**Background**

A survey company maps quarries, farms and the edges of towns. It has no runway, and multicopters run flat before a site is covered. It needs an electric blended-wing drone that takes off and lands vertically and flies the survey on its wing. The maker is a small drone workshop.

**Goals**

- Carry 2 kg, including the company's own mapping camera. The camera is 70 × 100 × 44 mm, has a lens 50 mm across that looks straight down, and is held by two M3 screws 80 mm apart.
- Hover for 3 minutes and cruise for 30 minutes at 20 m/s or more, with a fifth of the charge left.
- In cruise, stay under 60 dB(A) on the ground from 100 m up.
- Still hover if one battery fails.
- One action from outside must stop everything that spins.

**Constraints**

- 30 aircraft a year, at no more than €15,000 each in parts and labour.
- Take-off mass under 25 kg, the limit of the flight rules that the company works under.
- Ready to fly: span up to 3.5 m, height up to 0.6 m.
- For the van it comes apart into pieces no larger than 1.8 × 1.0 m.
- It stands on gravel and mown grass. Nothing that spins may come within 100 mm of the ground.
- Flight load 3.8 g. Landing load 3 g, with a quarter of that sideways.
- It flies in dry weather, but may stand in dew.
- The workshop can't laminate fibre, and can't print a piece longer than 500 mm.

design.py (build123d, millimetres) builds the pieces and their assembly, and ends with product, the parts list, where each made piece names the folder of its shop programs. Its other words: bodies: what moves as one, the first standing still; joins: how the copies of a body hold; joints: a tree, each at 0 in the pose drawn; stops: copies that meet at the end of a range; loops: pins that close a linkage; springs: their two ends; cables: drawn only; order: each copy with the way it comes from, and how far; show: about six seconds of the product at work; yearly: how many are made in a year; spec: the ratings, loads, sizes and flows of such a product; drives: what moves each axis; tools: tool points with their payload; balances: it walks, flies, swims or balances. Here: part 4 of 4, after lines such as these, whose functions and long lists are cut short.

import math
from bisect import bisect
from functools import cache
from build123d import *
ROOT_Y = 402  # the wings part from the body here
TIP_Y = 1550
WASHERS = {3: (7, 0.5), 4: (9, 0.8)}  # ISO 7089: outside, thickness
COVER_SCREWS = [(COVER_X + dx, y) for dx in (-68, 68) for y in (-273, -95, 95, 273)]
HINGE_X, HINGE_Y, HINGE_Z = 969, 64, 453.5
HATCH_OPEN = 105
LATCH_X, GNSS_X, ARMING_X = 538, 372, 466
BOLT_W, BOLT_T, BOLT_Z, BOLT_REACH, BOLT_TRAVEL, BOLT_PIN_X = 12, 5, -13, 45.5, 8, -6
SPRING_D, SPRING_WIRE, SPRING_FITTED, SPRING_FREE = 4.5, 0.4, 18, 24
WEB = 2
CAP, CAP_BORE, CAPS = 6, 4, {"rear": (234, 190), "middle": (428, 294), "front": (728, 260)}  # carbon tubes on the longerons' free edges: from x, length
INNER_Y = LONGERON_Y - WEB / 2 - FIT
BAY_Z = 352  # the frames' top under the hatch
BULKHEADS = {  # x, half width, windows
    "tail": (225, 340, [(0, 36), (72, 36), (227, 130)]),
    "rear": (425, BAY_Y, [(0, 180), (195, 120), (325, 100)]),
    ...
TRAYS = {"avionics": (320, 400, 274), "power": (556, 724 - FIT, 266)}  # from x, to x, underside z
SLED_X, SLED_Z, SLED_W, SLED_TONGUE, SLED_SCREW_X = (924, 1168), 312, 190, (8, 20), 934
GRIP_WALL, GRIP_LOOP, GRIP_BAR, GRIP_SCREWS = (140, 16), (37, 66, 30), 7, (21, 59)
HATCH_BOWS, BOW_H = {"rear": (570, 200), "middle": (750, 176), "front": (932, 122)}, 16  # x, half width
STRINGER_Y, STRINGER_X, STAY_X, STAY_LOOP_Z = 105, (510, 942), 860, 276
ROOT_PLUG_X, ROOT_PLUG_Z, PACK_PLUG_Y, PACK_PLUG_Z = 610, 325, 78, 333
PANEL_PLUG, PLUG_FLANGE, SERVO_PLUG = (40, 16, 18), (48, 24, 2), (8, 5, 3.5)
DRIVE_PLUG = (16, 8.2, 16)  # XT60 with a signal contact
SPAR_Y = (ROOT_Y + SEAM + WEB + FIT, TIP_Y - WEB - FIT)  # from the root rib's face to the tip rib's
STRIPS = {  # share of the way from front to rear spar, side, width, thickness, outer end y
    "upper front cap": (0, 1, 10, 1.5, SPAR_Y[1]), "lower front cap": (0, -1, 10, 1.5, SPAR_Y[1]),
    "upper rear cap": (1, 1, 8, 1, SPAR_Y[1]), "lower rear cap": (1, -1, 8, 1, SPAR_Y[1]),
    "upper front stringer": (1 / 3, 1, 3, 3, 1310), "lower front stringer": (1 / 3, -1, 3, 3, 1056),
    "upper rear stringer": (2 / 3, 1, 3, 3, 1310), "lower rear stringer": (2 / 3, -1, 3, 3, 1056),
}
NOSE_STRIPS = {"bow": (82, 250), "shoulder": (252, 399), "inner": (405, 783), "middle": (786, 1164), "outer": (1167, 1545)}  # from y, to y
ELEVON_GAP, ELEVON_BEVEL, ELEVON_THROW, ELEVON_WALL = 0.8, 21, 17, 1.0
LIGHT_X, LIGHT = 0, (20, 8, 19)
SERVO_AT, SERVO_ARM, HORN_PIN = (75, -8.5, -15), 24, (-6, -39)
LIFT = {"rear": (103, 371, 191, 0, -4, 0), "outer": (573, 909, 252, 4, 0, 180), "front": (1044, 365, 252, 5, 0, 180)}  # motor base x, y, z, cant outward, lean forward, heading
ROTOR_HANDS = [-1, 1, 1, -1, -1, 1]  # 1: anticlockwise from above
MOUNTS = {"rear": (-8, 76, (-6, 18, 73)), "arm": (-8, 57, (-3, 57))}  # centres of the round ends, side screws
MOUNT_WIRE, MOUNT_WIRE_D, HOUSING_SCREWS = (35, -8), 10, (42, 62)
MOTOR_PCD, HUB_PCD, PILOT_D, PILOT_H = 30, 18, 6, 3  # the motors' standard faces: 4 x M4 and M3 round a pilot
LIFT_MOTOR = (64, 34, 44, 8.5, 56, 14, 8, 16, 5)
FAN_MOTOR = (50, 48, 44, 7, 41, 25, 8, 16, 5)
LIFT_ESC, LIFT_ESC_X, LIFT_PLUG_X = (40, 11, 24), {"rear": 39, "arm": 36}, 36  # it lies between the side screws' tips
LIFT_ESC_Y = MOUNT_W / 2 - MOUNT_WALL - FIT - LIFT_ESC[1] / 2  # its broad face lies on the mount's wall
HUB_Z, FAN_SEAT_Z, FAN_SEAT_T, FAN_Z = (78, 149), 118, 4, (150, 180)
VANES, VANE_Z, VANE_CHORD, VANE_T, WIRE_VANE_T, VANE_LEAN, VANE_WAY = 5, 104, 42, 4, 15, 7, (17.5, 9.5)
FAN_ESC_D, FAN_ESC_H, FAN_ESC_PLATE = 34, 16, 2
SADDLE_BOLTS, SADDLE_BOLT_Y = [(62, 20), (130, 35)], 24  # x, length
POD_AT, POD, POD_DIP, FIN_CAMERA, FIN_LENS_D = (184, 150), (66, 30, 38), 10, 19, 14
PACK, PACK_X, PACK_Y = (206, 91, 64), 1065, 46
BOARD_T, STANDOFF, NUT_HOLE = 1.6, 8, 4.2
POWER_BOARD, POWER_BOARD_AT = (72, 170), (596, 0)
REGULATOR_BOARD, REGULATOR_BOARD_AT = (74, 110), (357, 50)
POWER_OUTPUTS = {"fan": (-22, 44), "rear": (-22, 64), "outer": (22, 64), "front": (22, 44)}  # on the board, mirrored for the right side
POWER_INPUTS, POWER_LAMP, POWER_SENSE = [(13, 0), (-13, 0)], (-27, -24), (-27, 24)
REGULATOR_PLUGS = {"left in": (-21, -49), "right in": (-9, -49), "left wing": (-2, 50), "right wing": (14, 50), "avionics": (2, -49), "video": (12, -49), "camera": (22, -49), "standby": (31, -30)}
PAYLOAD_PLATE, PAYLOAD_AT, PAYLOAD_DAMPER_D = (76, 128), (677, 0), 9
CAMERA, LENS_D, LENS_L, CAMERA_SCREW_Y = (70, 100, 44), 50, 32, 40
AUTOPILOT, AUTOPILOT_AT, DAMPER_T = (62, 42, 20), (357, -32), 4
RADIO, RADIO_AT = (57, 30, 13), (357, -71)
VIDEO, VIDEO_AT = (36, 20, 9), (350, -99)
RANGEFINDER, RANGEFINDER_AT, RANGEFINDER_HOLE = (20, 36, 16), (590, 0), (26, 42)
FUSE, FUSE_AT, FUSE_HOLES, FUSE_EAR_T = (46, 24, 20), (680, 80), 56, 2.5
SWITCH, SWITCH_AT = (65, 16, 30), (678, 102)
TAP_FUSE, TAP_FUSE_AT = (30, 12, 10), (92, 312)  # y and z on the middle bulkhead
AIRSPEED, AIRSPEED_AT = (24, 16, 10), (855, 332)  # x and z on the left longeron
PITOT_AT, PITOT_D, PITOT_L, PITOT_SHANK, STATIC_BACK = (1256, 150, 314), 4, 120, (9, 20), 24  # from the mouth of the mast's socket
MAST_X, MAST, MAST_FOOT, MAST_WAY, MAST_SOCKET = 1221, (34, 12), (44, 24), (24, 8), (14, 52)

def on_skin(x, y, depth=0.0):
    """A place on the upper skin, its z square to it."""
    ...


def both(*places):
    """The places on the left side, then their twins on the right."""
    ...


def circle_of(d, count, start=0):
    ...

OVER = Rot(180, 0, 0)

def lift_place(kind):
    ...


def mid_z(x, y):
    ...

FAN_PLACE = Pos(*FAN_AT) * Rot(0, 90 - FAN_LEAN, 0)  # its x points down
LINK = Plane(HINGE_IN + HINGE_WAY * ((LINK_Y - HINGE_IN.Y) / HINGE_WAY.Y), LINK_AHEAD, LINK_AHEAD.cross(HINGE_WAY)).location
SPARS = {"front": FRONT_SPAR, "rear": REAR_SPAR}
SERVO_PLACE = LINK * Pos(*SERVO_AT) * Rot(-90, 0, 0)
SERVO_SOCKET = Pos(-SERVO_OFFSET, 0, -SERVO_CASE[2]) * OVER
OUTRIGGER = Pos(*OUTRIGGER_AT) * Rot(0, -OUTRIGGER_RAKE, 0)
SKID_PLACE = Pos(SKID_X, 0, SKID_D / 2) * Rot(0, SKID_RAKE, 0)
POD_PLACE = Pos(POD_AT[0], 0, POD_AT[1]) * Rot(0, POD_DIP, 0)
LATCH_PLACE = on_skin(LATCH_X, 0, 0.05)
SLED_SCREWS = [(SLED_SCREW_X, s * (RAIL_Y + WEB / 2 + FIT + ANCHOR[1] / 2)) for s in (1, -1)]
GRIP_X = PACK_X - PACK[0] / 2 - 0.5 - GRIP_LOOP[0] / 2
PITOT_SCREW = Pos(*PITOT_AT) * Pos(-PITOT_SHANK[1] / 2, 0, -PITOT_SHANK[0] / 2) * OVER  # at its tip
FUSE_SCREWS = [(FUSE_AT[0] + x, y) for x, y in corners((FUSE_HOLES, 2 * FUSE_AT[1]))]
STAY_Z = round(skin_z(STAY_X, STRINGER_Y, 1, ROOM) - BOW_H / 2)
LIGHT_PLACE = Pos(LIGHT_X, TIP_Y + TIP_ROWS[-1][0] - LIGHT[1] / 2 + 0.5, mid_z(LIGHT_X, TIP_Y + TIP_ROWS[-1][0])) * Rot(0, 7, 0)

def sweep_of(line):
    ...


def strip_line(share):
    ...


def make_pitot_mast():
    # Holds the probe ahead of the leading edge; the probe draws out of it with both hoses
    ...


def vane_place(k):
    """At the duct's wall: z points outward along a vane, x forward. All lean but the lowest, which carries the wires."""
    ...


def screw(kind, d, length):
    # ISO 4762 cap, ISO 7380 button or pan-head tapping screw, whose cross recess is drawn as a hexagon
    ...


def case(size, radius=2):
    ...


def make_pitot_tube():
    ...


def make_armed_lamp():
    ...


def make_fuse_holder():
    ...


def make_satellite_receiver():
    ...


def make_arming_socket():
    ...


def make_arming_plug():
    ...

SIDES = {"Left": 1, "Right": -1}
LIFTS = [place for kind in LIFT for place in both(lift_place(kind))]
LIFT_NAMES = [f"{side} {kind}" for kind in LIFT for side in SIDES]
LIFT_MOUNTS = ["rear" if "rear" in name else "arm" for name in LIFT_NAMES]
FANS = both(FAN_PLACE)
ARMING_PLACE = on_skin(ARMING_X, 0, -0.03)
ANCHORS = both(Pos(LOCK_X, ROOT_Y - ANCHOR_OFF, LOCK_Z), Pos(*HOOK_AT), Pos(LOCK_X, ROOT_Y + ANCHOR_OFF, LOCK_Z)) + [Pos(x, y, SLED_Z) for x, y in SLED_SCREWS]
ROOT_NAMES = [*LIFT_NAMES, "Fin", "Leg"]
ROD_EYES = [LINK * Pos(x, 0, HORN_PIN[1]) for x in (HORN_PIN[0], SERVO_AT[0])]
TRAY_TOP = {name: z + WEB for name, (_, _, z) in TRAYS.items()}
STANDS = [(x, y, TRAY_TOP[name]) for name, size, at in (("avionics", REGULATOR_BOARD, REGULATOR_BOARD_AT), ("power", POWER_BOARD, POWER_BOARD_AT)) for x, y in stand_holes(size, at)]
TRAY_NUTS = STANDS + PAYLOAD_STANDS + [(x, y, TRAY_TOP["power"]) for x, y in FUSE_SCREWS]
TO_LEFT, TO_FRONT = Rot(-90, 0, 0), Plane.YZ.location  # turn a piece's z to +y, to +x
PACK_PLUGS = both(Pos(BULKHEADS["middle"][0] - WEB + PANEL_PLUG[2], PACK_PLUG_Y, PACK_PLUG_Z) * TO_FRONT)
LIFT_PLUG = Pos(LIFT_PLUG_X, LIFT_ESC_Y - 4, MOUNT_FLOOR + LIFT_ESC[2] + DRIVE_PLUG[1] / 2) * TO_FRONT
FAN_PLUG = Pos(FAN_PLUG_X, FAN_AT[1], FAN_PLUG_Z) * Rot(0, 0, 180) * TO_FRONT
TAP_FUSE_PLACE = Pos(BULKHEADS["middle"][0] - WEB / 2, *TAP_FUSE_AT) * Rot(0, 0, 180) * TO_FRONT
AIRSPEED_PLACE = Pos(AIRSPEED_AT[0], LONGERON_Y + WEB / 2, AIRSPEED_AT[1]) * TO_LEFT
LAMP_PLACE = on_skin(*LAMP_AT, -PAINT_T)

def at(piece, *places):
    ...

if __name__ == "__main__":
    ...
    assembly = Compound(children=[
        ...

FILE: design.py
        Pos(*AUTOPILOT_AT, TRAY_TOP["avionics"]) * case((*AUTOPILOT[:2], DAMPER_T)),  # Damper pad
        Pos(*AUTOPILOT_AT, TRAY_TOP["avionics"] + DAMPER_T) * case(AUTOPILOT, 4),  # Autopilot
        Pos(*RADIO_AT, TRAY_TOP["avionics"]) * case(RADIO),  # Radio
        Pos(*VIDEO_AT, TRAY_TOP["avionics"]) * case(VIDEO),  # Video transmitter
        Pos(*RANGEFINDER_AT, TRAYS["power"][2]) * OVER * case(RANGEFINDER, 4),  # Rangefinder
        *at(make_fuse_holder(), *both(Pos(*FUSE_AT, TRAY_TOP["power"]))),  # Fuse holder
        *at(case(SWITCH), *both(Pos(*SWITCH_AT, TRAY_TOP["power"]))),  # Pack switch
        *at(case(TAP_FUSE), *both(TAP_FUSE_PLACE)),  # Tap fuse
        *at(screw("button", 3, 6), *[Pos(x, y, TRAY_TOP["power"] + FUSE_EAR_T) for x, y in FUSE_SCREWS]),  # Holder screw
        AIRSPEED_PLACE * case(AIRSPEED),  # Airspeed sensor
        Location() * make_pitot_mast(),  # Pitot mast
        Pos(*PITOT_AT) * TO_FRONT * make_pitot_tube(),  # Pitot tube
        PITOT_SCREW * Pos(0, 0, 6.5) * screw("pan", 2.2, 6.5),  # Pitot screw
        LAMP_PLACE * make_armed_lamp(),  # Armed lamp
        on_skin(GNSS_X, 0, 0.05) * make_satellite_receiver(),  # Satellite receiver
        ARMING_PLACE * make_arming_socket(),  # Arming socket
        ARMING_PLACE * Pos(0, 0, 2) * make_arming_plug(),  # Arming plug
    ])


# ================================================================ parts list
def made(material, finish, *names):
    return {name: {"folder": name.lower().replace(" ", "_"), "material": material, "finish": finish} for name in names}


def twins(*names):
    return [f"{side} {name}" for name in names for side in SIDES]


def unit(name, material, finish, grams, **more):
    return {"bought": name, "material": material, "finish": finish, "grams": grams, **more}


def standard(size, *names):
    return {name: {"bought": size, **({} if "INSERT" in size else {"material": "stainless steel 304", "finish": "stainless steel"})} for name in names}


def tapped(d, spots, z0, z1):
    return [{"male": False, "d": d, "pitch": {3: 0.5, 4: 0.7}[d], "from": [x, y, z0], "to": [x, y, z1]} for x, y in spots]


def threaded(d, length):
    return [{"male": True, "d": d, "pitch": {3: 0.5, 4: 0.7}[d], "from": [0, 0, 0], "to": [0, 0, -length]}]


def with_washer(kind, d, length, grams):
    return unit(f"{kind} head socket screw M{d} x {length} with captive washer", "stainless steel 304", "stainless steel", grams, threads=threaded(d, length - WASHERS[d][1]))


def pultrusion(share, _, width, thick, end):
    length = round((end - SPAR_Y[0]) / math.cos(sweep_of(strip_line(share))))
    return unit(f"pultruded carbon strip {width} x {thick} x {length}", "carbon fibre", CARBON, round(0.00155 * width * thick * length))


def motor_pieces(name, label, motor, grams):
    return {
        f"{name} base": unit(label, "aluminium 7075", "black anodised", grams[0], threads=tapped(4, circle_of(MOTOR_PCD, 4, 45), 0, motor[3])),
        f"{name} stator": unit(label, "copper on silicon steel", "copper", grams[1]),
        f"{name} bearing": unit(label, "bearing steel", "steel", 4),
        f"{name} bell": unit(label, "aluminium, steel and magnets", "black anodised", grams[2], threads=tapped(3, circle_of(HUB_PCD, 4), motor[1], motor[1] - 5)),
    }


WHITE, BLACK, CARBON = "#e9edf0 paint", "#1c1d21 plastic", "#2e3036 plastic"
SERVO = "thin wing servo 30 x 10 x 35, 8.4 V 3 A, metal gears, ball-raced output, 1.05 N m"
PUSHROD = "M3 pushrod with two ball links, 81 between centres"
PROPELLER = "folding carbon propeller 22 x 7.2 of either hand, matched and balanced, with friction washers, 7000 rpm"
PIECES = {
    **made("ASA", WHITE, "Lower shell", "Upper shell", "Hatch", "Service cover", *twins("upper skin", "lower skin")),
    **made("ASA", CARBON, "Sill", "Tail deck"),
    **made("phenolic laminate", BLACK, "Longeron", "Body rib", "Front spar", "Rear spar", "Payload plate", "Root rib", "Socket rib", "Middle rib", "Pylon rib", "Fence rib", "Outer rib", "Tip rib",
           *[f"{name.capitalize()} bulkhead" for name in BULKHEADS], *[f"{name.capitalize()} tray" for name in TRAYS], *[f"{name.capitalize()} bow" for name in HATCH_BOWS],
           "Hatch stringer", "Latch frame", "Tray bearer", "Sled rail", "Battery sled"),
    **made("PA12", WHITE, *twins("wing tip", "inner elevon", "outer elevon")),
    **made("PA12", CARBON, "Cowl", "Nozzle", "Nose cap", "Latch cup", *twins("saddle")),
    **made("PA12", BLACK, "Vane ring", "Fan rotor", "Spinner", "Tail cone", "Rear housing", "Arm housing", "Fin", "Fin hard point", "Leg shoe", "Leg hard point", "Foot", "Anchor", "Sled grip", "Latch bolt", "Front socket plug", "Rear socket plug",
           "Sled guide", "Pitot mast", "Camera bezel", "Front spar cleat", "Rear spar cleat", *twins("deck lap", *[f"{name} nose strip" for name in NOSE_STRIPS]),
           *twins("fence", "servo frame", "servo cover", "outrigger socket", "wing lock", "body leaf", "hatch leaf", "fan hard point", *[f"{kind} {part}" for kind in LIFT for part in ("pylon", "hard point")])),
    **made("aluminium 6061-T6", "black anodised", "Rear mount", "Arm mount", "Rotor spacer", "Fan clamp", "Motor tube"),
    **made("aluminium 7075-T6", "black anodised", "Forward leg", "Skid"),
    **made("stainless steel 304", "stainless steel", "Hook", "Latch spring"),
    **made("FR4", "green", "Power board", "Regulator board"),
    **motor_pieces("Lift motor", "brushless outrunner motor 5614, 170 KV, 52 V 30 A, Hall sensor", LIFT_MOTOR, (35, 125, 72)),
    **motor_pieces("Fan motor", "brushless outrunner motor 4125, 260 KV, 52 V 40 A", FAN_MOTOR, (35, 165, 92)),
    "Propeller hub": unit(PROPELLER, "aluminium 7075", "black anodised", 42),
    **{f"{hand} blade": unit(PROPELLER, "carbon fibre", CARBON, 26) for hand in ("Anticlockwise", "Clockwise")},
    "Lift controller": unit("brushless speed controller 60 V 40 A with rotor parking", "aluminium and FR4", "blue anodised", 24),
    "Fan controller": unit("round brushless speed controller 60 V 50 A", "aluminium and FR4", "blue anodised", 36),
    "Servo": unit(SERVO, "aluminium", "red anodised", 26),
    "Servo arm": unit(SERVO, "aluminium", "aluminium", 3, threads=tapped(3, [(SERVO_ARM, 0)], 6, 3)),
    "Pushrod": unit(PUSHROD, "stainless steel and nylon", "stainless steel", 6),
    "Link ball": unit(PUSHROD, "brass", "brass", 0.4),
    **{name: unit("aramid hinge tape 20 wide", "aramid fabric", WHITE, 2, flexible=True) for name in twins("hinge tape")},
    "Front body socket": unit("carbon tube 27 x 25.1 x 804", "carbon fibre", CARBON, 97),
    "Rear body socket": unit("carbon tube 18 x 16.1 x 804", "carbon fibre", CARBON, 63),
    "Front wing socket": unit("carbon tube 27 x 25.1 x 254", "carbon fibre", CARBON, 31),
    "Rear wing socket": unit("carbon tube 18 x 16.3 x 234", "carbon fibre", CARBON, 17),
    "Front joiner": unit("ground carbon tube 25 x 23 x 1302", "carbon fibre", CARBON, 152),
    "Rear joiner": unit("ground carbon tube 16 x 14 x 1262", "carbon fibre", CARBON, 92),
    **{f"{name.capitalize()} stiffener": unit(f"pultruded square carbon tube 6 x 6 x {length}, bore 4", "carbon fibre", CARBON, round(0.036 * length)) for name, (_, length) in CAPS.items()},
    **{twin: pultrusion(*sizes) for name, sizes in STRIPS.items() for twin in twins(name)},
    "Outrigger rod": unit("pultruded carbon rod 5 x 300", "carbon fibre", CARBON, 9),
    "Elevon dowel": unit("pultruded carbon rod 5 x 16", "carbon fibre", CARBON, 0.5),
    "Battery pack": unit("lithium polymer battery 12S 44.4 V 11 Ah 25 C with protection board and thermistor", "lithium polymer", "#30507a plastic", 2450),
    "Battery strap": unit("hook-and-loop strap 20 x 560", "fabric", "#b02020 plastic", 10, flexible=True),
    "Battery handle": unit("webbing carrying handle 25 wide", "fabric", "#b02020 plastic", 5, flexible=True),
    "Arming socket": unit("two-pole panel socket 60 V 10 A", "PA6 and brass", BLACK, 8),
    "Arming plug": unit("two-pole arming plug with pull loop 60 V 10 A", "PA6 and brass", BLACK, 7),
    "Armed lamp": unit("panel LED 3 mm with lead, 2 V 5 mA", "PC", "#3a2418 plastic", 0.5),
    "Pack switch": unit("solid-state battery switch 70 V 100 A, 200 A for 30 s, with pre-charge, key input, stop input and current sensor", "aluminium and FR4", "black anodised", 60),
    "Tap fuse": unit("in-line holder with a MINI fuse 58 V 5 A", "PA6 and copper", BLACK, 5),
    "Root socket": unit("keyed blind-mate wing socket, floating 0.5 in its flange, 2 x 40 A and 8 x 5 A", "PA6 and brass", "#d9b310 plastic", 12),
    "Root plug": unit("keyed blind-mate wing plug with flange, 2 x 40 A and 8 x 5 A", "PA6 and brass", "#d9b310 plastic", 12),
    **{f"Pack {half}": unit(f"keyed two-pole {half}, 8 mm contacts, 110 A, 200 A for seconds", "PA6 and brass", BLACK, 22) for half in ("socket", "plug")},
    **{f"Drive {half}": unit(f"XT60 {half} with a signal contact, 30 A, 60 A for a minute", "PA6 and brass", "#d9b310 plastic", 4) for half in ("socket", "plug")},
    "Servo plug": unit("keyed three-pole plug 3 A", "PA6 and brass", "white plastic", 0.3),
    "Fuse holder": unit("covered holder with a bolt-down MIDI fuse 58 V 100 A", "PA6 and copper", BLACK, 32),
    "Autopilot": unit("autopilot 5 V 3 W with two supply inputs, failsafe processor, inertial sensors, barometer and 14 outputs", "aluminium and FR4", "#d9701a plastic", 60),
    "Damper pad": unit("self-adhesive damping foam 62 x 42 x 4", "foam", "grey plastic", 2),
    "Radio": unit("telemetry and command radio 868 MHz with built-in aerial, 5 V 2 W", "aluminium and FR4", "aluminium", 25),
    "Video transmitter": unit("video transmitter 5.8 GHz with built-in aerial and camera supply, 5 V 2 W", "aluminium and FR4", "black anodised", 12),
    "Satellite receiver": unit("satellite receiver with compass and safety switch 5 V 0.5 W", "ABS", "#85868c plastic", 35),
    "Rangefinder": unit("laser rangefinder 5 V 0.5 W", "ABS", BLACK, 11),
    "Airspeed sensor": unit("differential pressure sensor 5 V 0.1 W", "ABS", BLACK, 6),
    "Pitot tube": unit("pitot-static probe 4 x 140 with two hose nipples", "aluminium", "aluminium", 8),
    "Fin camera": unit("pilot's camera 19 x 19, 5 V 1 W", "ABS and glass", BLACK, 9),
    "Mapping camera": unit("mapping camera with lens, memory card, trigger input and exposure output, 5 V 7 W", "magnesium and glass", "#3a3b40 plastic", 420, threads=tapped(3, [(0, CAMERA_SCREW_Y), (0, -CAMERA_SCREW_Y)], 0, 6)),
    "Tip light": unit("LED position light 8 V 0.5 W", "PC", "#3a2418 plastic", 4),
    "Grommet": unit("push-in cable grommet for a hole of 10", "rubber EPDM", "black rubber", 0.2),
    "Spacer": unit("round spacer M3 x 8, bore 3.2, outside 6, nylon", "PA6", "white plastic", 0.2),
    "Payload damper": unit("silicone vibration mount 9 x 8 M3, stud and tapped hole, 4 N/mm", "steel and gel", "grey plastic", 1.5, threads=threaded(3, 5) + tapped(3, [(0, 0)], STANDOFF, STANDOFF - 4.5)),
    # Every machine screw has a nylon locking patch, which the standard sizes' names can't say
    **standard("INSERT M4x6", "Root insert", "Anchor insert", "Saddle insert"),
    **standard("INSERT M3x4", "Horn insert"),
    # On nylon, M4 is tightened to 0.5 N m and M3 to 0.25 N m: under 15 MPa beneath the washer.
    "Root screw": with_washer("cap", 4, 16, 2.8),
    "Side screw": with_washer("button", 3, 6, 0.7),
    "Short saddle bolt": with_washer("button", 4, SADDLE_BOLTS[0][1], 2.8),
    "Long saddle bolt": with_washer("button", 4, SADDLE_BOLTS[1][1], 4.2),
    "Sled screw": unit("knurled thumb screw M4 x 8, with collar, head 16 x 9.5", "stainless steel 303", "stainless steel", 8.4, threads=threaded(4, 8)),
    **standard("ISO4762 M4x10", "Lift motor screw", "Fan motor screw"),
    **standard("ISO4762 M3x10", "Short hub screw", "Spinner screw"),
    **standard("ISO4762 M3x12", "Fan hub screw"),
    **standard("ISO4762 M3x14", "Tray screw"),
    **standard("ISO4762 M3x25", "Long hub screw"),
    **standard("ISO4762 M3x45", "Cone screw"),
    **standard("ISO7380 M3x6", "Payload screw", "Housing screw", "Camera screw", "Cover screw", "Holder screw"),
    **standard("ISO7380 M3x8", "Link screw"),
    **standard("ISO7380 M4x8", "Lock screw"),
    **standard("ISO7380 M4x30", "Leg bolt"),
    **standard("ISO10511 M4", "Leg nut"),
    **standard("ISO4035 M4", "Hook nut"),
    "Tray nut": unit("knurled broaching nut M3 for laminate", "stainless steel 303", "stainless steel", 0.3, threads=tapped(3, [(0, 0)], -1.5, 1.5)),
    **standard("TAPPING 2.2x6.5", "Servo screw", "Pitot screw", "Bezel screw"),
    **standard("TAPPING 2.2x9.5", "Servo cover screw"),
    **standard("TAPPING 2.9x13", "Foot screw"),
    **standard("TAPPING 2.9x9.5", "Grip screw"),
    **standard("ISO2338 2x16", "Hinge pin"),
    **standard("ISO2338 3x12", "Finger pin"),
    "Nut plate": unit("bonded nut plate M3", "stainless steel 304", "stainless steel", 1.5, threads=tapped(3, [(0, 0)], 0, -4.5)),
}


# ================================================================ joins
def c(name, first=1, count=1):
    """The names of count copies of a piece."""
    return [f"{name}-{first + k}" for k in range(count)]


def share(name, k, each=1):
    """The copies that belong to the k-th of several like groups, counted from 0."""
    return c(name, k * each + 1, each)


def join(how, copies, *others):
    return [[a, b, how] for a in copies for b in others]


def nose_strips(side, on_wing):
    return [f"{side} {name} nose strip-1" for name, (y, _) in NOSE_STRIPS.items() if (y > ROOT_Y) == on_wing]


def strips(side, skin):
    return [f"{side} {name}-1" for name in STRIPS if name.startswith(skin)]


BULKHEAD_COPIES = [f"{name.capitalize()} bulkhead-1" for name in BULKHEADS]
TRAY_COPIES = [f"{name.capitalize()} tray-1" for name in TRAYS]
BODY_SOCKETS = ["Front body socket-1", "Rear body socket-1"]
RIB_NAMES = ["Root rib", "Socket rib", "Middle rib", "Pylon rib", "Fence rib", "Outer rib", "Tip rib"]
RAILS, STRINGERS, BOWS = c("Sled rail", 1, 2), c("Hatch stringer", 1, 2), [f"{name.capitalize()} bow-1" for name in HATCH_BOWS]
STIFFENERS = [[f"{name.capitalize()} stiffener-{n}" for name in CAPS] for n in (1, 2)]
JOINS = [
    *join("glue", ["Upper shell-1"], "Lower shell-1", "Sill-1", "Armed lamp-1", "Arming socket-1", "Left body leaf-1", "Right body leaf-1"),
    *join("glue", [*BULKHEAD_COPIES, *c("Longeron", 1, 2), *c("Body rib", 1, 2), "Nose cap-1"], "Lower shell-1"),
    *join("glue", [*(name for name in BULKHEAD_COPIES if "Rear" not in name), *c("Longeron", 1, 2), *c("Body rib", 1, 2), "Nose cap-1"], "Upper shell-1"),
    *join("glue", ["Lower shell-1", "Sill-1", "Tail bulkhead-1", *c("Longeron", 1, 2)], "Tail deck-1"),
    *join("glue", [*BULKHEAD_COPIES, *TRAY_COPIES, *BODY_SOCKETS], *c("Longeron", 1, 2)),
    *join("glue", [*BODY_SOCKETS, "Rear bulkhead-1", "Middle bulkhead-1"], *c("Body rib", 1, 2)),
    *join("glue", ["Rear bulkhead-1", *c("Nut plate", 1, len(COVER_SCREWS))], "Sill-1"),
    *join("glue", ["Fin hard point-1"], "Lower shell-1", "Tail deck-1", "Tail bulkhead-1"),
    *join("glue", ["Leg hard point-1"], "Lower shell-1", "Upper shell-1", "Nose bulkhead-1"),
    *join("glue", RAILS, "Lower shell-1", *BULKHEAD_COPIES[2:]),
    *join("glue", ["Tray bearer-1"], "Lower shell-1", "Power tray-1"),
    *join("glue", ["Latch frame-1"], "Sill-1", *c("Longeron", 1, 2)),
    ["Power tray-1", "Middle bulkhead-1", "glue"],
    *join("sew", ["Battery handle-1"], *c("Battery strap", 1, 2)),
    *join("glue", ["Latch cup-1", "Left hatch leaf-1", "Right hatch leaf-1", *STRINGERS, *BOWS], "Hatch-1"),
    ["Skid-1", "Fin-1", "glue"],
    *join("glue", ["Damper pad-1", "Radio-1", "Video transmitter-1"], "Avionics tray-1"),
    ["Autopilot-1", "Damper pad-1", "glue"],
    *join("glue", ["Rangefinder-1", *c("Pack switch", 1, 2)], "Power tray-1"),
    *join("glue", c("Tap fuse", 1, 2), "Middle bulkhead-1"),
    ["Airspeed sensor-1", "Longeron-1", "glue"],
    ["Pitot mast-1", "Lower shell-1", "glue"],
    ["Satellite receiver-1", "Service cover-1", "glue"],
    ["Arming plug-1", "Arming socket-1", "press"],
    ["Finger pin-1", "Latch bolt-1", "glue"],
    *join("press", c("Tray nut", 1, 4), "Avionics tray-1"),
    *join("press", c("Tray nut", 5, len(TRAY_NUTS) - 4), "Power tray-1"),
    *join("tie", c("Battery strap", 1, 2), *c("Battery pack", 1, 2), "Battery sled-1"),
    *[j for k, seat in enumerate([*c("Lift controller", 1, len(LIFTS)), "Left fan hard point-1", "Right fan hard point-1"], 1) for j in ([f"Drive socket-{k}", seat, "glue"], [f"Drive plug-{k}", f"Drive socket-{k}", "press"])],
    *[j for k, name in enumerate(ROOT_NAMES) for j in join("press", share("Root insert", k, 4), f"{name} hard point-1")],
    *[[f"{name}-{k + 1}", mount, how] for k, mount in enumerate(c("Rear mount", 1, 2) + c("Arm mount", 1, 4)) for name, how in (("Lift controller", "glue"), ("Grommet", "press"))],
    *[[f"Anchor insert-{n + 1}", f"Anchor-{n + 1}", "press"] for n in range(len(ANCHORS))],
]
for k, side in enumerate(SIDES):
    n, skins = k + 1, (f"{side} lower skin-1", f"{side} upper skin-1")
    JOINS += [
        [*skins, "glue"],
        *join("glue", [*(f"{name}-{n}" for name in RIB_NAMES), *nose_strips(side, True), f"{side} outrigger socket-1"], *skins),
        *join("glue", strips(side, "lower"), skins[0]),
        *join("glue", strips(side, "upper"), skins[1]),
        *[j for end in SPARS for j in join("glue", [f"{side} upper {end} cap-1", f"{side} lower {end} cap-1", *(f"{name}-{n}" for name in RIB_NAMES[:-1])], f"{end.capitalize()} spar-{n}")],
        *[j for end in ("Front", "Rear") for cleat, name in zip(share(f"{end} spar cleat", k, 2), RIB_NAMES) for j in join("glue", [cleat], f"{end} spar-{n}", f"{name}-{n}")],
        *join("glue", nose_strips(side, False), "Lower shell-1", "Upper shell-1"),
        *join("glue", [f"{side} deck lap-1"], "Upper shell-1", "Tail deck-1"),
        *join("glue", [f"Sled guide-{n}"], f"Longeron-{n}", "Nose bulkhead-1"),
        [f"Motor tube-{n}", f"Vane ring-{n}", "glue"],
        *join("glue", [f"Front wing socket-{n}", f"Rear wing socket-{n}"], f"Root rib-{n}", f"Socket rib-{n}"),
        *[[f"{end} socket plug-{n}", f"{end} wing socket-{n}", "glue"] for end in ("Front", "Rear")],
        *join("glue", [f"{side} rear hard point-1", f"{side} front hard point-1"], "Lower shell-1", "Upper shell-1", f"Body rib-{n}"),
        *join("glue", STIFFENERS[k], f"Longeron-{n}"),
        [f"Anchor-{6 + n}", RAILS[k], "glue"],
        [f"Pack socket-{n}", "Middle bulkhead-1", "glue"],
        [f"Pack plug-{n}", f"Pack socket-{n}", "press"],
        [f"Servo plug-{n}", f"Servo-{n}", "press"],
        *join("glue", [f"{side} fan hard point-1"], "Lower shell-1", "Tail deck-1", "Tail bulkhead-1"),
        *join("glue", [f"{side} outer hard point-1"], *skins, f"Pylon rib-{n}"),
        *join("glue", [*c("Anchor", 3 * k + 1, 2), f"Root socket-{n}"], f"Body rib-{n}"),
        *join("glue", [f"Anchor-{3 * n}", f"Root plug-{n}"], f"Root rib-{n}"),
        *join("glue", [f"{side} fence-1"], *skins),
        *join("glue", [f"{side} wing tip-1"], f"Tip rib-{n}", f"Tip light-{n}"),
        *join("glue", [*share("Elevon dowel", k, 2), f"{side} hinge tape-1"], f"{side} inner elevon-1", f"{side} outer elevon-1"),
        [f"{side} inner elevon-1", f"{side} outer elevon-1", "glue"],
        [f"{side} hinge tape-1", skins[1], "glue"],
        [f"{side} servo frame-1", skins[0], "glue"],
        [f"Horn insert-{n}", f"{side} inner elevon-1", "press"],
        *join("glue", [f"Outrigger rod-{n}", f"Front spar-{n}"], f"{side} outrigger socket-1"),
        [f"Foot-{n}", f"Outrigger rod-{n}", "clamp"],
        [f"Hinge pin-{n}", f"{side} body leaf-1", "glue"],
        *join("glue", [f"Cowl-{n}", f"Nozzle-{n}"], f"Vane ring-{n}", f"{side} saddle-1"),
        *join("press", share("Saddle insert", k, 4), f"{side} saddle-1"),
    ]


# ================================================================ what moves
def spot(place, x=0, y=0, z=0):
    return list((place * Pos(x, y, z)).position)


def way(place, x=0, y=0, z=1):
    return list((place * Pos(x, y, z)).position - place.position)


def hinge(name, on, place, **more):
    return {"name": name, "type": "hinge", "on": on, "moves": name, "at": spot(place), "axis": way(place), **more}


def hub_screws(k):
    return share("Short hub screw", k, 2) if LIFT_MOUNTS[k] == "rear" else share("Long hub screw", k - 2, 2)


def spacers(k):
    return share("Rotor spacer", k - 2) if LIFT_MOUNTS[k] == "arm" else []


def blades(k):
    return share("Anticlockwise blade" if ROTOR_HANDS[k] > 0 else "Clockwise blade", ROTOR_HANDS[:k].count(ROTOR_HANDS[k]), 2)


BODIES = {"airframe": [], "hatch": ["Hatch-1", "Latch cup-1", "Latch spring-1", "Left hatch leaf-1", "Right hatch leaf-1", *STRINGERS, *BOWS], "latch": ["Latch bolt-1", "Finger pin-1"]}
JOINTS = [
    hinge("hatch", "airframe", Pos(HINGE_X, 0, HINGE_Z) * TO_LEFT, range=[0, HATCH_OPEN], after={"latch": BOLT_TRAVEL}, holds_by="hand"),
    {"name": "latch", "type": "slide", "on": "hatch", "moves": "latch", "at": spot(LATCH_PLACE, z=BOLT_Z), "axis": way(LATCH_PLACE, 1, 0, 0), "range": [0, BOLT_TRAVEL]},
]
DRIVES, LOOPS = [], []
for k, name in enumerate(f"{name.lower()} rotor" for name in LIFT_NAMES):
    BODIES[name] = [*share("Lift motor bell", k), *spacers(k), *share("Propeller hub", k), *hub_screws(k), *blades(k)]
    JOINTS.append(hinge(name, "airframe", LIFTS[k]))
    DRIVES.append({"joint": name, "by": share("Lift motor stator", k) + share("Lift motor bell", k), "rated": 1.0, "peak": 1.65, "speed": 5600 * 6})
# A fan gives 27 N at rest and 9000 rpm; at 22 m/s both meet the drag of 19 N at 8000 rpm. An elevon asks 0.43 N m at 30 m/s and full throw.
for k, side in enumerate(SIDES):
    fan, elevon, servo, rod = (f"{side.lower()} {name}" for name in ("fan", "elevon", "servo", "pushrod"))
    horn_eye, arm_eye = (both(eye * TO_LEFT)[k] for eye in ROD_EYES)
    BODIES[fan] = [f"{name}-{k + 1}" for name in ("Fan motor bell", "Fan rotor", "Fan clamp", "Spinner", "Spinner screw")] + share("Fan hub screw", k, 4)
    BODIES[elevon] = [f"{side} inner elevon-1", f"{side} outer elevon-1", *share("Elevon dowel", k, 2), *share("Horn insert", k), f"Link ball-{2 * k + 1}", f"Link screw-{2 * k + 1}"]
    BODIES[servo] = [*share("Servo arm", k), f"Link ball-{2 * k + 2}", f"Link screw-{2 * k + 2}"]
    BODIES[rod] = share("Pushrod", k)
    JOINTS += [
        hinge(fan, "airframe", FANS[k] * Pos(0, 0, FAN_SEAT_Z)),
        hinge(elevon, "airframe", both(LINK * TO_LEFT)[k], range=[-ELEVON_THROW, ELEVON_THROW], flexes=f"{side} hinge tape-1"),
        hinge(servo, "airframe", both(SERVO_PLACE)[k]),
        hinge(rod, servo, arm_eye),
    ]
    LOOPS.append({"between": [rod, elevon], "at": spot(horn_eye), "axis": way(horn_eye)})
    DRIVES += [
        {"joint": fan, "by": share("Fan motor stator", k) + share("Fan motor bell", k), "rated": 0.74, "peak": 1.3, "speed": 9000 * 6},
        {"joint": elevon, "by": share("Servo", k) + share("Servo arm", k), "rated": 0.55, "peak": 1.6, "speed": 250},
    ]


# ================================================================ order of assembly
def put(copies, way_in=None, travel=40):
    return {"put": [copies] if isinstance(copies, str) else copies, **({"from": list(way_in), "travel": travel} if way_in else {})}


def group(name, steps, way_in, travel):
    return [{"group": name, "steps": steps}, put(f"@{name}", way_in, travel)]


ABOVE, BELOW, BEHIND = (0, 0, 1), (0, 0, -1), (-1, 0, 0)


def hard_point_steps(name):
    return [put(f"{name} hard point-1", ABOVE, 200), put(share("Root insert", ROOT_NAMES.index(name), 4), ABOVE, 200)]


def anchor_steps(n):
    return [put(f"Anchor-{n}", ABOVE, 100), put(f"Anchor insert-{n}", ABOVE, 100)]


def motor_copies(name, k):
    return [*share(f"{name} base", k), *share(f"{name} stator", k), *share(f"{name} bearing", k, 2), *share(f"{name} bell", k)]


def wing_steps(k, side):
    n, out, inward, link = k + 1, (0, SIDES[side], 0), (0, -SIDES[side], 0), both(LINK * TO_LEFT)[k]
    link_up = way(both(LINK)[k])
    return group(f"{side} wing", [
        put(f"{side} lower skin-1"),
        put(strips(side, "lower") + nose_strips(side, True), ABOVE, 120),
        put([f"Front spar-{n}", f"Rear spar-{n}", f"{side} servo frame-1"], ABOVE, 120),
        put(f"{side} outrigger socket-1", ABOVE, 120),
        put([f"{name}-{n}" for name in RIB_NAMES], ABOVE, 120),
        put(share("Front spar cleat", k, 2) + share("Rear spar cleat", k, 2), ABOVE, 120),
        *hard_point_steps(f"{side} outer"),
        put([f"Front wing socket-{n}", f"Rear wing socket-{n}"], inward, 280),
        put(f"Root plug-{n}") | {"path": [[0, 13 * SIDES[side], 0], [0, 0, 100]]},
        put([f"Front socket plug-{n}", f"Rear socket plug-{n}"]) | {"path": [[0, 8 * SIDES[side], 0], [0, 0, 100]]},
        *anchor_steps(3 * n),
        put(strips(side, "upper"), ABOVE, 120),
        put(f"{side} upper skin-1", ABOVE, 120),
        put(f"{side} wing tip-1", out),
        put(f"Tip light-{n}", out),
        put(f"{side} fence-1", BEHIND, 320),
        *group(f"{side} elevon", [put(f"{side} inner elevon-1"), put(f"Horn insert-{n}", way(link)), put(share("Elevon dowel", k, 2), out), put(f"{side} outer elevon-1", out)], BEHIND, 200),
        put(f"{side} hinge tape-1", ABOVE),
        *group(f"{side} servo", [put(f"{side} servo cover-1"), put([f"Servo-{n}", f"Servo arm-{n}"], link_up), put(share("Servo screw", k, 2), link_up), put(f"Servo plug-{n}", way(link, z=-1), 5)], BELOW, 60),
        put(share("Servo cover screw", k, 4), BELOW),
        put([f"Pushrod-{n}", *share("Link ball", k, 2)], [-v for v in link_up]),
        put(share("Link screw", k, 2), way(link), 20),
    ], out, 300)


def lift_steps(k):
    name, kind, up, down = LIFT_NAMES[k], LIFT_MOUNTS[k], way(LIFTS[k]), way(LIFTS[k], z=-1)
    n, first, each = LIFT_MOUNTS[:k].count(kind) + 1, sum(2 * len(MOUNTS[m][2]) for m in LIFT_MOUNTS[:k]) + 1, len(MOUNTS[kind][2])
    return [
        put(f"{name} pylon-1", BELOW if kind == "rear" else (1, 0, -0.1), 200),
        put(share("Root screw", k, 4), BELOW, 120),
        *group(f"{name} drive", [
            put(f"{kind.capitalize()} mount-{n}"), put(f"{kind.capitalize()} housing-{n}", down), put(share("Housing screw", k, 2), down, 60),
            put(motor_copies("Lift motor", k), down, 60), put(share("Lift motor screw", k, 4), up), put(share("Grommet", k) + share("Lift controller", k), up),
            put(share("Drive socket", k), up), put(share("Drive plug", k), way(LIFTS[k], 1, 0, 0), 60),
        ], down, 50),
        put(c("Side screw", first, each), way(LIFTS[k], 0, 1, 0), 20),
        put(c("Side screw", first + each, each), way(LIFTS[k], 0, -1, 0), 20),
    ]

def rotor_steps(k):
    parts = (spacers(k), share("Propeller hub", k) + blades(k), hub_screws(k))
    return [put(copies, way(LIFTS[k], z=-1)) for copies in parts if copies]


def fan_steps(k, side):
    n, front, rear = k + 1, way(FANS[k]), way(FANS[k], z=-1)
    return group(f"{side} fan", [
        put(f"Vane ring-{n}"), put(f"Motor tube-{n}", front, 110),
        put(f"Cowl-{n}", front, 160), put(f"Nozzle-{n}", rear, 90), put(f"{side} saddle-1", BELOW, 60), put(share("Saddle insert", k, 4), BELOW),
        put(motor_copies("Fan motor", k), front, 100), put(share("Fan motor screw", k, 4), rear, 130),
        put(f"Fan controller-{n}", rear, 90), put(f"Tail cone-{n}", rear, 90), put(share("Cone screw", k, 2), rear, 130),
        put(f"Fan rotor-{n}", front, 60), put(f"Fan clamp-{n}", front), put(share("Fan hub screw", k, 4), front, 60), put(f"Spinner-{n}", front), put(f"Spinner screw-{n}", front),
    ], ABOVE, 80) + [put(share("Short saddle bolt", k, 2) + share("Long saddle bolt", k, 2), BELOW, 50)]


ORDER = [
    put("Lower shell-1"),
    *group("body frame", [
        put("Longeron-1"), put(TRAY_COPIES, (0, -1, 0)), put("Longeron-2", (0, -1, 0)), put([*c("Tray nut", 1, len(TRAY_NUTS)), "Rangefinder-1", "Tray bearer-1"], BELOW),
        put([*BULKHEAD_COPIES, "Latch frame-1"], ABOVE, 220), put(RAILS, BELOW, 80), put(STIFFENERS[0] + STIFFENERS[1], ABOVE, 140),
        put(c("Pack socket", 1, 2)) | {"path": [[20, 0, 0], [0, 0, 130]]}, put(BODY_SOCKETS, (0, 1, 0), 820),
        put("Body rib-1", (0, 1, 0)), put("Body rib-2", (0, -1, 0)), put(c("Sled guide", 1, 2), ABOVE, 140),
        *[put(f"Root socket-{n}") | {"path": [[0, -4 * s, 0], [0, 0, 100]]} for n, s in enumerate(SIDES.values(), 1)],
    ], ABOVE, 200),
    *[step for name in ROOT_NAMES if "outer" not in name for step in hard_point_steps(name)],
    put(["Left fan hard point-1", "Right fan hard point-1"], ABOVE, 100),
    put(c("Drive socket", len(LIFTS) + 1, 2), ABOVE),
    *[step for n in (1, 2, 4, 5, 7, 8) for step in anchor_steps(n)],
    put(["Nose cap-1", *nose_strips("Left", False), *nose_strips("Right", False)], ABOVE, 100),
    *group("top", [put("Upper shell-1"), put(["Sill-1", "Left deck lap-1", "Right deck lap-1"], BELOW, 200), put(c("Nut plate", 1, len(COVER_SCREWS)), BELOW, 120)], ABOVE, 200),
    put("Tail deck-1", ABOVE),
    put([*c("Spacer", 1, len(STANDS)), *c("Payload damper", 1, 4), "Damper pad-1", "Radio-1", "Video transmitter-1", *c("Fuse holder", 1, 2), *c("Pack switch", 1, 2)], ABOVE, 200),
    put(c("Tap fuse", 1, 2)) | {"path": [[-10, 0, 0], [0, 0, 200]]},
    put("Airspeed sensor-1") | {"path": [[0, 10, 0], [0, 0, 140]]},
    put("Pitot mast-1", BELOW),
    put("Pitot tube-1", (1, 0, 0)),
    put("Pitot screw-1", BELOW),
    put(["Regulator board-1", "Power board-1", "Autopilot-1"], ABOVE, 200),
    *group("payload", [put("Payload plate-1"), put("Mapping camera-1", ABOVE), put(c("Camera screw", 1, 2), BELOW)], ABOVE, 220),
    put(c("Tray screw", 1, len(STANDS)) + c("Payload screw", 1, 4) + c("Holder screw", 1, len(FUSE_SCREWS)), ABOVE, 200),
    put(["Front joiner-1", "Rear joiner-1"], (0, 1, 0), 1100),
    *[step for k, side in enumerate(SIDES) for step in wing_steps(k, side)],
    *[step for n in (1, 2) for step in group(f"hook {n}", [put(f"Hook-{n}"), put(f"Hook nut-{n}", BELOW, 15)], ABOVE, 40)],
    put(["Left wing lock-1", "Right wing lock-1"], ABOVE),
    put(c("Lock screw", 1, 4), ABOVE),
    *group("fin", [
        put("Fin-1"), put("Skid-1", way(SKID_PLACE, z=-1), 70), put("Fin camera-1", way(POD_PLACE, 1, 0, 0)), put("Camera bezel-1", way(POD_PLACE, 1, 0, 0)),
        *[put(share("Bezel screw", k, 2), (0, s, 0), 20) for k, s in enumerate(SIDES.values())],
    ], BELOW, 60),
    put("Leg shoe-1", BELOW, 60),
    put(c("Root screw", 4 * len(LIFTS) + 1, 8), BELOW, 60),
    put("Forward leg-1", BELOW),
    put(c("Leg bolt", 1, 2), (0, 1, 0)),
    put(c("Leg nut", 1, 2), (0, -1, 0)),
    *[step for k in range(len(LIFTS)) for step in lift_steps(k)],
    put(c("Drive plug", len(LIFTS) + 1, 2)) | {"path": [[-10, 0, 0], [0, 0, 40]]},
    *[step for k, side in enumerate(SIDES) for step in fan_steps(k, side)],
    put(c("Outrigger rod", 1, 2), way(OUTRIGGER, z=-1)),
    put(c("Foot", 1, 2), way(OUTRIGGER, z=-1)),
    put(c("Foot screw", 1, 2), (0, -1, 0), 20),
    *[step for k in range(len(LIFTS)) for step in rotor_steps(k)],
    {"group": "battery", "steps": [
        put("Battery sled-1"), put("Sled grip-1", ABOVE), put(c("Grip screw", 1, 4), BELOW), put(c("Battery pack", 1, 2), ABOVE), put(c("Battery strap", 1, 2)) | {"in_place": "tied"}, put("Battery handle-1", ABOVE),
    ]},
    put("@battery") | {"path": [[-8, 0, 0], [0, 0, 2], [-172, 0, 0], [0, 0, 42], [-60, 0, 0], [0, 0, 120]]},
    put(c("Sled screw", 1, 2), ABOVE, 160),
    put(c("Pack plug", 1, 2)) | {"path": [[12, 0, 0], [0, 0, 130]]},
    {"group": "hatch", "steps": [
        put("Hatch-1"), put(STRINGERS, BELOW, 90), put(BOWS, BELOW, 90), put("Latch cup-1", way(LATCH_PLACE)), put("Latch spring-1", way(LATCH_PLACE, -1, 0, 0), 80),
        put("Latch bolt-1", way(LATCH_PLACE, -1, 0, 0), 80), put("Finger pin-1", way(LATCH_PLACE)), put(["Left hatch leaf-1", "Right hatch leaf-1"], ABOVE),
    ]},
    put("@hatch") | {"turn": {"at": spot(LATCH_PLACE, -54), "axis": [0, -1, 0], "angle": 2}, "path": [way(LATCH_PLACE, 7, 0, 0), [0, 0, 100]]},  # the bolt goes into its slot first
    put(["Left body leaf-1", "Right body leaf-1"], ABOVE),
    put("Hinge pin-1", (0, 1, 0)),
    put("Hinge pin-2", (0, -1, 0)),
    put("Arming socket-1", way(ARMING_PLACE)),
    put("Armed lamp-1", way(LAMP_PLACE)),
    *group("cover", [put("Service cover-1"), put("Satellite receiver-1", way(on_skin(GNSS_X, 0)))], ABOVE, 60),
    *[put(f"Cover screw-{k + 1}", way(on_skin(x, y)), 20) for k, (x, y) in enumerate(COVER_SCREWS)],
    put("Arming plug-1", way(ARMING_PLACE)),
]


# ================================================================ wiring
#   Each pack carries half, on 8 AWG, through its own keyed plug (110 A, 200 A for seconds), 100 A fuse and switch, to the power board's 250 A studs.
#   One pack alone holds a hover. The arming plug closes the key inputs of both switches, so pulling it cuts every drive; a lamp shows the live bus.
#   The switches report each pack's current, and the power board the voltage, to the autopilot.
#   On the pilot's guarded stop, the autopilot opens both switches through their stop inputs, over the same leads.
#   Eight XT60 outputs, each with a 40 A fuse and a 14 AWG pair to a drive's plug: six lift controllers (30 A peak, rated 40), two fan controllers (35 A, rated 50).
#   Each controller has three phase leads to its motor and a signal lead from the autopilot; it stops when that signal is lost.
# 44.4 V 1 A, twice: each pack feeds its own half of the regulator board through a 5 A fuse ahead of main fuse and switch, so no drive fault stops the controls.
#   Each half returns on a lead of its own, 20 AWG, to the minus pole of its pack's socket.
# 8 V 5 A, one for each wing: its servo (3 A at stall) and its tip light have a fuse each, and go through the wing root plug.
# 5 V 5 A, twice, with fused outputs: one for the autopilot, which feeds radio, satellite receiver with safety switch, rangefinder and airspeed sensor;
# the other for the autopilot's standby input, the mapping camera and the video transmitter.
#   The autopilot triggers the mapping camera, and logs its place at each exposure.
def cable(d, colour, points, side=1):
    points = [Vector(x, side * y, z) for x, y, z in points]
    legs = [(b - a).normalized() for a, b in zip(points, points[1:])]
    ways = [legs[0], *((a + b).normalized() for a, b in zip(legs, legs[1:])), legs[-1]]
    return {"d": d, "finish": f"{colour} rubber", "through": [["airframe", list(p), list(w)] for p, w in zip(points, ways)]}


def mid(x, y, up=0):
    return (x, y, mid_z(x, y) + up)


def beside(points, dx=0, dy=0, dz=0):
    return [(x + dx, y + dy, z + dz) for x, y, z in points]


def ribbon(colours, points, across, side=1):
    """Thin cores side by side."""
    return [cable(CORE_D, colour, beside(points, *(Vector(across) * CORE_D * (k - (len(colours) - 1) / 2))), side) for k, colour in enumerate(colours)]


def on_power_board(x, y, up=0):
    return (POWER_BOARD_AT[0] + x, POWER_BOARD_AT[1] + y, TRAY_TOP["power"] + STANDOFF + BOARD_T + up)


def on_regulator(plug, up=0):
    return (REGULATOR_BOARD_AT[0] + REGULATOR_PLUGS[plug][0], REGULATOR_BOARD_AT[1] + REGULATOR_PLUGS[plug][1], TRAY_TOP["avionics"] + STANDOFF + BOARD_T + up)


def from_autopilot(dx, dy, up=14):
    x, y, z = AUTOPILOT_AT[0] + dx, AUTOPILOT_AT[1] + dy, TRAY_TOP["avionics"] + DAMPER_T + AUTOPILOT[2]
    return [(x, y, z), (x, y, z + up)]


def on_side(points, side):
    return [(x, side * y, z) for x, y, z in points]


def in_mount(kind, side, points):
    """Points of a lift drive, which is alike on both sides, for a cable that is laid on the left and then mirrored."""
    return [spot(lift_place(kind), x, side * y, z) for x, y, z in points]


def into_controller(kind, side, dy=0):
    return in_mount(kind, side, [spot(LIFT_PLUG, dy, 0, DRIVE_PLUG[2] + out) for out in (8, 0)])


def phase_leads(kind, side):
    end = LIFT_ESC_X["rear" if kind == "rear" else "arm"] - LIFT_ESC[0] / 2
    return in_mount(kind, side, [*WAYS["phases"], (end, *WAYS["phases"][-1][1:])])


def pack_pole(dy, out):
    """At a pole of the left pack's plug: out is measured forward from the mating face."""
    return (PACK_PLUGS[0].position.X + out, PACK_PLUG_Y + dy, PACK_PLUG_Z)


def on_power_tray(where, size, dx, up=0):
    return (where[0] + dx, where[1], TRAY_TOP["power"] + size[2] + up)


def from_output(name, up):
    return [on_power_board(*POWER_OUTPUTS[name]), on_power_board(*POWER_OUTPUTS[name], up)]


def from_regulator(plug, up):
    return [on_regulator(plug), on_regulator(plug, up)]


def to_stud(k):
    x, y = POWER_INPUTS[k]
    return [on_power_board(x, y + 24, 17), on_power_board(x, y + 4, 12)]


POWER_D, PHASE_D, SIGNAL_D, MAIN_D, CORE_D, HOSE_D, POLE = 5, 6.5, 2, 6.5, 1.4, 4, 10
BODY_PLUG, WING_PLUG = ((ROOT_PLUG_X, ROOT_Y + s * PANEL_PLUG[2], ROOT_PLUG_Z) for s in (-1, 1))
WAYS = {
    "front": [(690, 240, 325), (725, 295, 328), (850, 318, 338), (922, 336, 350), (926, 363, 338), (927, 366, 320), (955, 371, 304)],
    "rear": [(305, 280, 287), (228, 272, 296), (205, 305, 297), (215, 354, 298), (218, 372, 286), (208, 371, 260)],
    "fan": [(305, 220, 284), (225, 225, 292), (170, 227, 290), spot(FAN_PLUG, z=-DRIVE_PLUG[2])],
    "saddle": [spot(FAN_PLUG, z=DRIVE_PLUG[2]), (116, 227, 291), (102, 226, 299), (78, 225, 297), spot(FAN_PLACE * vane_place(0), 2, 0, 14), spot(FAN_PLACE * vane_place(0), 2, 0, -52),
            spot(FAN_PLACE, 10, -3, VANE_Z - 9), spot(FAN_PLACE, 8, -3, HUB_Z[0] + FAN_ESC_PLATE)],
    "wing": [WING_PLUG, mid(612, 490), mid(636, 532), mid(630, 630), mid(550, 790), (505, 885, 322), (496, 908, 313), (497, 910, 297)],
    "phases": [(20.5, -7, -4.3), (27, -7, -4.3), (MOUNT_WIRE[0] - 2, MOUNT_WIRE[1], -2), (*MOUNT_WIRE, 5), (26, -8, 16), (10, -8, 18), (1, 1, 18), (10, LIFT_ESC_Y, 18)],
    "hose": [spot(AIRSPEED_PLACE, AIRSPEED[0] / 2, 0, AIRSPEED[2] / 2), (900, 122, 332), (1000, 160, 355), (1170, 150, 366), (1202, 150, 360), (MAST_X - 2, 150, 336), (MAST_X + 3, 150, 320), beside([PITOT_AT], -PITOT_SHANK[1])[0]],
    "regulator": [(540, 80, 348), (499, 66, 344), (425, 40, 330)],
    "servo": [beside([WING_PLUG], -14)[0], (585, 450, 340), (540, 480, 347), mid(470, 560), mid(435, 630), mid(315, 936), mid(265, 1052)],
}
CAMERA_TOP, VIDEO_TOP = TRAY_TOP["power"] + STANDOFF + WEB + CAMERA[2], TRAY_TOP["avionics"] + VIDEO[2]
CABLES = [
    cable(SIGNAL_D, "grey", [on_power_board(*POWER_SENSE), on_power_board(*POWER_SENSE, 14), (545, 18, 300), (425, -40, 312), *from_autopilot(26, -14, 8)[::-1]]),
    cable(SIGNAL_D, "grey", [on_power_board(*POWER_LAMP), on_power_board(*POWER_LAMP, 14), (545, -24, 298), (490, -23, 310), spot(LAMP_PLACE, z=-30), spot(LAMP_PLACE, z=-10)]),
    cable(3, "red", [*from_regulator("avionics", 26), (352, -8, 322), *from_autopilot(-12, 14, 12)[::-1]]),
    cable(3, "red", [*from_regulator("standby", 26), (376, 2, 324), *from_autopilot(2, 14, 12)[::-1]]),
    cable(SIGNAL_D, "grey", [*from_autopilot(-22, -16, 8), (335, -58, 314), (335, -68, 304), (335, -68, TRAY_TOP["avionics"] + RADIO[2])]),
    cable(3, "grey", [*from_autopilot(0, 0, 22), spot(on_skin(GNSS_X, 0), 0, -12, -24), spot(on_skin(GNSS_X, 0), 0, -12, -12)]),
    *ribbon(("black", "red", "white"), [*from_autopilot(26, 4, 8), (405, -26, 310), (425, -18, 280), (540, 0, 258), (RANGEFINDER_AT[0] - RANGEFINDER[0] / 2, 0, 258)], (0, 1, 0)),
    cable(SIGNAL_D, "grey", [*from_autopilot(26, 12), (404, 112, 324), (425, 150, 334), (540, 150, 346), (725, 150, 325), (810, 122, 332), spot(AIRSPEED_PLACE, -AIRSPEED[0] / 2, 0, AIRSPEED[2] / 2)]),
    *[cable(HOSE_D, "white", [*beside(WAYS["hose"][:4], dz=d), *beside(WAYS["hose"][4:-1], d, 0, d), *beside(WAYS["hose"][-1:], dz=d)]) for d in (HOSE_D / 2, -HOSE_D / 2)],  # total and static pressure
    cable(3, "red", [*from_regulator("camera", 24), (400, 15, 336), (425, 25, 342), (540, 25, 346), (630, 12, 346), (655, 12, 336), (655, 12, CAMERA_TOP)]),
    cable(SIGNAL_D, "white", [*from_autopilot(26, -4), (425, -30, 342), (540, -25, 346), (630, -12, 346), (655, -12, 336), (655, -12, CAMERA_TOP)]),  # trigger and exposure
    cable(SIGNAL_D, "red", [*from_regulator("video", 36), (366, -30, 340), (362, -80, 326), (362, VIDEO_AT[1], VIDEO_TOP + 14), (362, VIDEO_AT[1], VIDEO_TOP)]),
    cable(3, "yellow", [(338, VIDEO_AT[1], VIDEO_TOP), (338, VIDEO_AT[1], VIDEO_TOP + 12), (318, -75, 314), (280, -16, 314), (225, 0, 300), (184, 0, 285), (178, 0, 255), (140, 0, 175),
                        spot(POD_PLACE, -30), spot(POD_PLACE, POD[0] / 2 - FIN_CAMERA - 4)]),  # video and the fin camera's supply
]
for side, s in SIDES.items():
    CABLES += [
        *[cable(MAIN_D, colour, [(PACK_X - PACK[0] / 2, PACK_PLUG_Y + dy / 2, 358), (920, PACK_PLUG_Y + dy / 2, 356), pack_pole(dy, 70), pack_pole(dy, PANEL_PLUG[2])], s) for colour, dy in (("red", s * POLE), ("black", -s * POLE))],
        cable(MAIN_D, "red", [pack_pole(s * POLE, -PANEL_PLUG[2]), (707, PACK_PLUG_Y + s * 8, 329), on_power_tray(FUSE_AT, FUSE, 15, 20), on_power_tray(FUSE_AT, FUSE, 15)], s),
        cable(MAIN_D, "red", [on_power_tray(FUSE_AT, FUSE, -15), on_power_tray(FUSE_AT, FUSE, -15, 14), (683, 93, 322), on_power_tray(SWITCH_AT, SWITCH, 24, 6), on_power_tray(SWITCH_AT, SWITCH, 24)], s),
        cable(MAIN_D, "red", [on_power_tray(SWITCH_AT, SWITCH, -SWITCH[0] / 2, -6), (630, 101, 294), (608, 80, 296), (606, 50, 296), *to_stud(0)], s),
        cable(MAIN_D, "black", [pack_pole(-s * POLE, -PANEL_PLUG[2]), (700, PACK_PLUG_Y - s * POLE, 335), (650, 76, 342), (615, 70, 342), (592, 48, 320), *to_stud(1)], s),
        cable(SIGNAL_D, "red", [pack_pole(s * POLE, -PANEL_PLUG[2]), (718, PACK_PLUG_Y + s * POLE, 327), spot(TAP_FUSE_PLACE, 10, TAP_FUSE[1] / 2, TAP_FUSE[2] / 2)], s),
        cable(3, "red", on_side([spot(TAP_FUSE_PLACE, -12, TAP_FUSE[1] / 2, TAP_FUSE[2] / 2), (717, 104, 332), (690, 104, 348), *WAYS["regulator"]], s) + from_regulator(f"{side.lower()} in", 36)[::-1]),
        cable(SIGNAL_D, "black", on_side([pack_pole(-s * POLE, -PANEL_PLUG[2]), (710, PACK_PLUG_Y - s * POLE, 342), (680, 84, 351), *beside(WAYS["regulator"], dz=-2.5)], s) + beside(from_regulator(f"{side.lower()} in", 34), -2)[::-1]),
        cable(SIGNAL_D, "grey", [on_power_tray(SWITCH_AT, SWITCH, -10), (666, 102, 330), (630, 90, 354), (540, 45, 352), (499, 14, 345), spot(ARMING_PLACE, 3, 2, -32), spot(ARMING_PLACE, 0, 2, -18)], s),
        cable(SIGNAL_D, "white", on_side([on_power_tray(SWITCH_AT, SWITCH, -4), (672, 102, 334), (630, 96, 357), (540, 60, 352), (499, 52, 346), (425, 30, 322)], s) + from_autopilot(20, 3 * s - 14)[::-1]),
        cable(POWER_D, "red", [*from_output("front", 32), (626, 78, 328), (650, 112, 328), *WAYS["front"], *into_controller("front", s)], s),
        cable(POWER_D, "red", [*from_output("outer", 22), (615, 88, 316), (612, 125, 318), (610, 300, 325), BODY_PLUG], s),
        cable(POWER_D, "red", [*from_output("rear", 18), (586, 88, 310), (592, 118, 304), (575, 200, 292), (540, 255, 294), (425, 305, 300), *WAYS["rear"], *into_controller("rear", s)], s),
        cable(POWER_D, "red", [*from_output("fan", 34), (584, 75, 330), (594, 115, 326), (575, 160, 305), (540, 180, 296), (425, 195, 295), *WAYS["fan"]], s),
        cable(POWER_D, "red", WAYS["wing"] + into_controller("outer", s), s),
        cable(SIGNAL_D, "white", from_autopilot(18, 4 * s) + on_side([(400, 112, 318), (425, 175, 330), (540, 200, 346), *beside(WAYS["front"], -3, 3), *into_controller("front", s, -4)], s)),
        cable(3, "white", from_autopilot(12, 4 * s) + on_side([(392, 112, 314), (425, 215, 322), (540, 300, 346), (600, 360, 328), *beside([BODY_PLUG], -7)], s)),
        cable(SIGNAL_D, "white", from_autopilot(6, 4 * s) + on_side([(380, 112, 318), (350, 250, 290), *beside(WAYS["rear"], -3, 3), *into_controller("rear", s, -4)], s)),
        cable(SIGNAL_D, "white", from_autopilot(-6, 4 * s) + on_side([(370, 112, 316), (345, 205, 288), *beside(WAYS["fan"], 0, 4)], s)),
        cable(POWER_D, "red", WAYS["saddle"], s),
        cable(SIGNAL_D, "white", beside(WAYS["saddle"][:4], 0, 4) + beside(WAYS["saddle"][4:-2], -4) + beside(WAYS["saddle"][-2:], 0, 4), s),
        {"d": 1.5, "finish": "black rubber", "through": [  # a cord, taut when the hatch is fully open, takes the wind's load off its hinges
            ["hatch", [STAY_X, s * (STRINGER_Y - WEB / 2), STAY_Z], [0, -s, -2]], ["airframe", [STAY_X + 20, s * 96, STAY_LOOP_Z + 16], [0, 0, -1]],
            ["airframe", [STAY_X - 5, s * 100, STAY_LOOP_Z], [-1, 0, 0.5]], ["airframe", [STAY_X - 15, s * INNER_Y, BAY_Z - 6], [0, s, 2]]]},
        cable(1, "black", beside([(SLED_SCREW_X + 4, SLED_SCREWS[0][1], 3), (GRIP_X + 8, 50, 3), (GRIP_X + 10, GRIP_LOOP[1] / 2, 6)], dz=SLED_Z + WEB), s),  # a cord keeps the thumb screw with the sled
        cable(3, "red", from_regulator(f"{side.lower()} wing", 22) + on_side([(392, 96, 322), (402, 118, 308), (425, 200, 314), (540, 312, 344), (594, 362, 328), *beside([BODY_PLUG], -14)], s)),
        cable(SIGNAL_D, "white", beside(WAYS["wing"], 4) + into_controller("outer", s, -4), s),
        *ribbon(("brown", "red", "orange"), [*WAYS["servo"], *(spot(SERVO_PLACE * SERVO_SOCKET, z=SERVO_PLUG[2] + out) for out in (10, 0))], (0, 0, 1), s),
        *ribbon(("black", "red"), [*beside(WAYS["servo"], 4), mid(272, 1150, 6), mid(150, 1300), mid(46, 1520), mid(37, TIP_Y + 2), spot(LIGHT_PLACE, 4, -14), spot(LIGHT_PLACE, 0, -LIGHT[1] / 2)], (0, 0, 1), s),
        *[cable(PHASE_D, "black", phase_leads(kind, s), s) for kind in LIFT],
        cable(PHASE_D, "black", [spot(FAN_PLACE, -r, 0, z) for r, z in ((11, HUB_Z[0] + FAN_ESC_PLATE), (MOTOR_PCD / 2, FAN_SEAT_Z - 9), (MOTOR_PCD / 2, FAN_SEAT_Z + FAN_MOTOR[3] + 3))], s),
    ]


def running(rotor_turns, fan_turns, left=0, right=0):
    rotors = {f"{name.lower()} rotor": 360 * rotor_turns * hand for name, hand in zip(LIFT_NAMES, ROTOR_HANDS)}
    return {**rotors, "left fan": 360 * fan_turns, "right fan": 360 * fan_turns, "left elevon": left, "right elevon": right}


product = {
    "name": "Blended-wing VTOL drone with two ducted fans",
    "yearly": 30,
    "balances": True,
    "pieces": PIECES,
    "bodies": BODIES,
    "joins": JOINS,
    "joints": JOINTS,
    "loops": LOOPS,
    "drives": DRIVES,
    "stops": [
        {"joint": "hatch", "at": 0, "between": ["Hatch-1", "Sill-1"]},
        {"joint": "hatch", "at": HATCH_OPEN, "between": ["Left hatch leaf-1", "Left body leaf-1"]},
        *[{"joint": "latch", "at": end, "between": ["Finger pin-1", "Latch cup-1"]} for end in (0, BOLT_TRAVEL)],
    ],
    "springs": [{"copy": "Latch spring-1", "from": ["latch", spot(LATCH_PLACE, 0, 0, BOLT_Z)], "to": ["hatch", spot(LATCH_PLACE, SPRING_FITTED, 0, BOLT_Z)]}],
    "tools": [{"on": "Payload plate-1", "at": [*PAYLOAD_AT, TRAY_TOP["power"] + STANDOFF], "payload_kg": 2}],  # the mapping camera is part of it
    "cables": CABLES,
    "order": ORDER,
    "show": [
        {"move": running(4, 0), "seconds": 1.6, "steady": True},
        {"move": running(7, 3), "seconds": 1.4, "steady": True},
        {"move": running(7, 5, ELEVON_THROW, -ELEVON_THROW), "seconds": 0.8, "steady": True},
        {"move": running(7, 7, -ELEVON_THROW, ELEVON_THROW), "seconds": 0.8, "steady": True},
        {"move": running(7, 9, ELEVON_THROW, ELEVON_THROW), "seconds": 0.8, "steady": True},
        {"move": running(7, 11), "seconds": 0.8, "steady": True},
    ],
    "spec": {"size": [None, 3160, 510], "grams": 19200, "volts": 44.4},
}
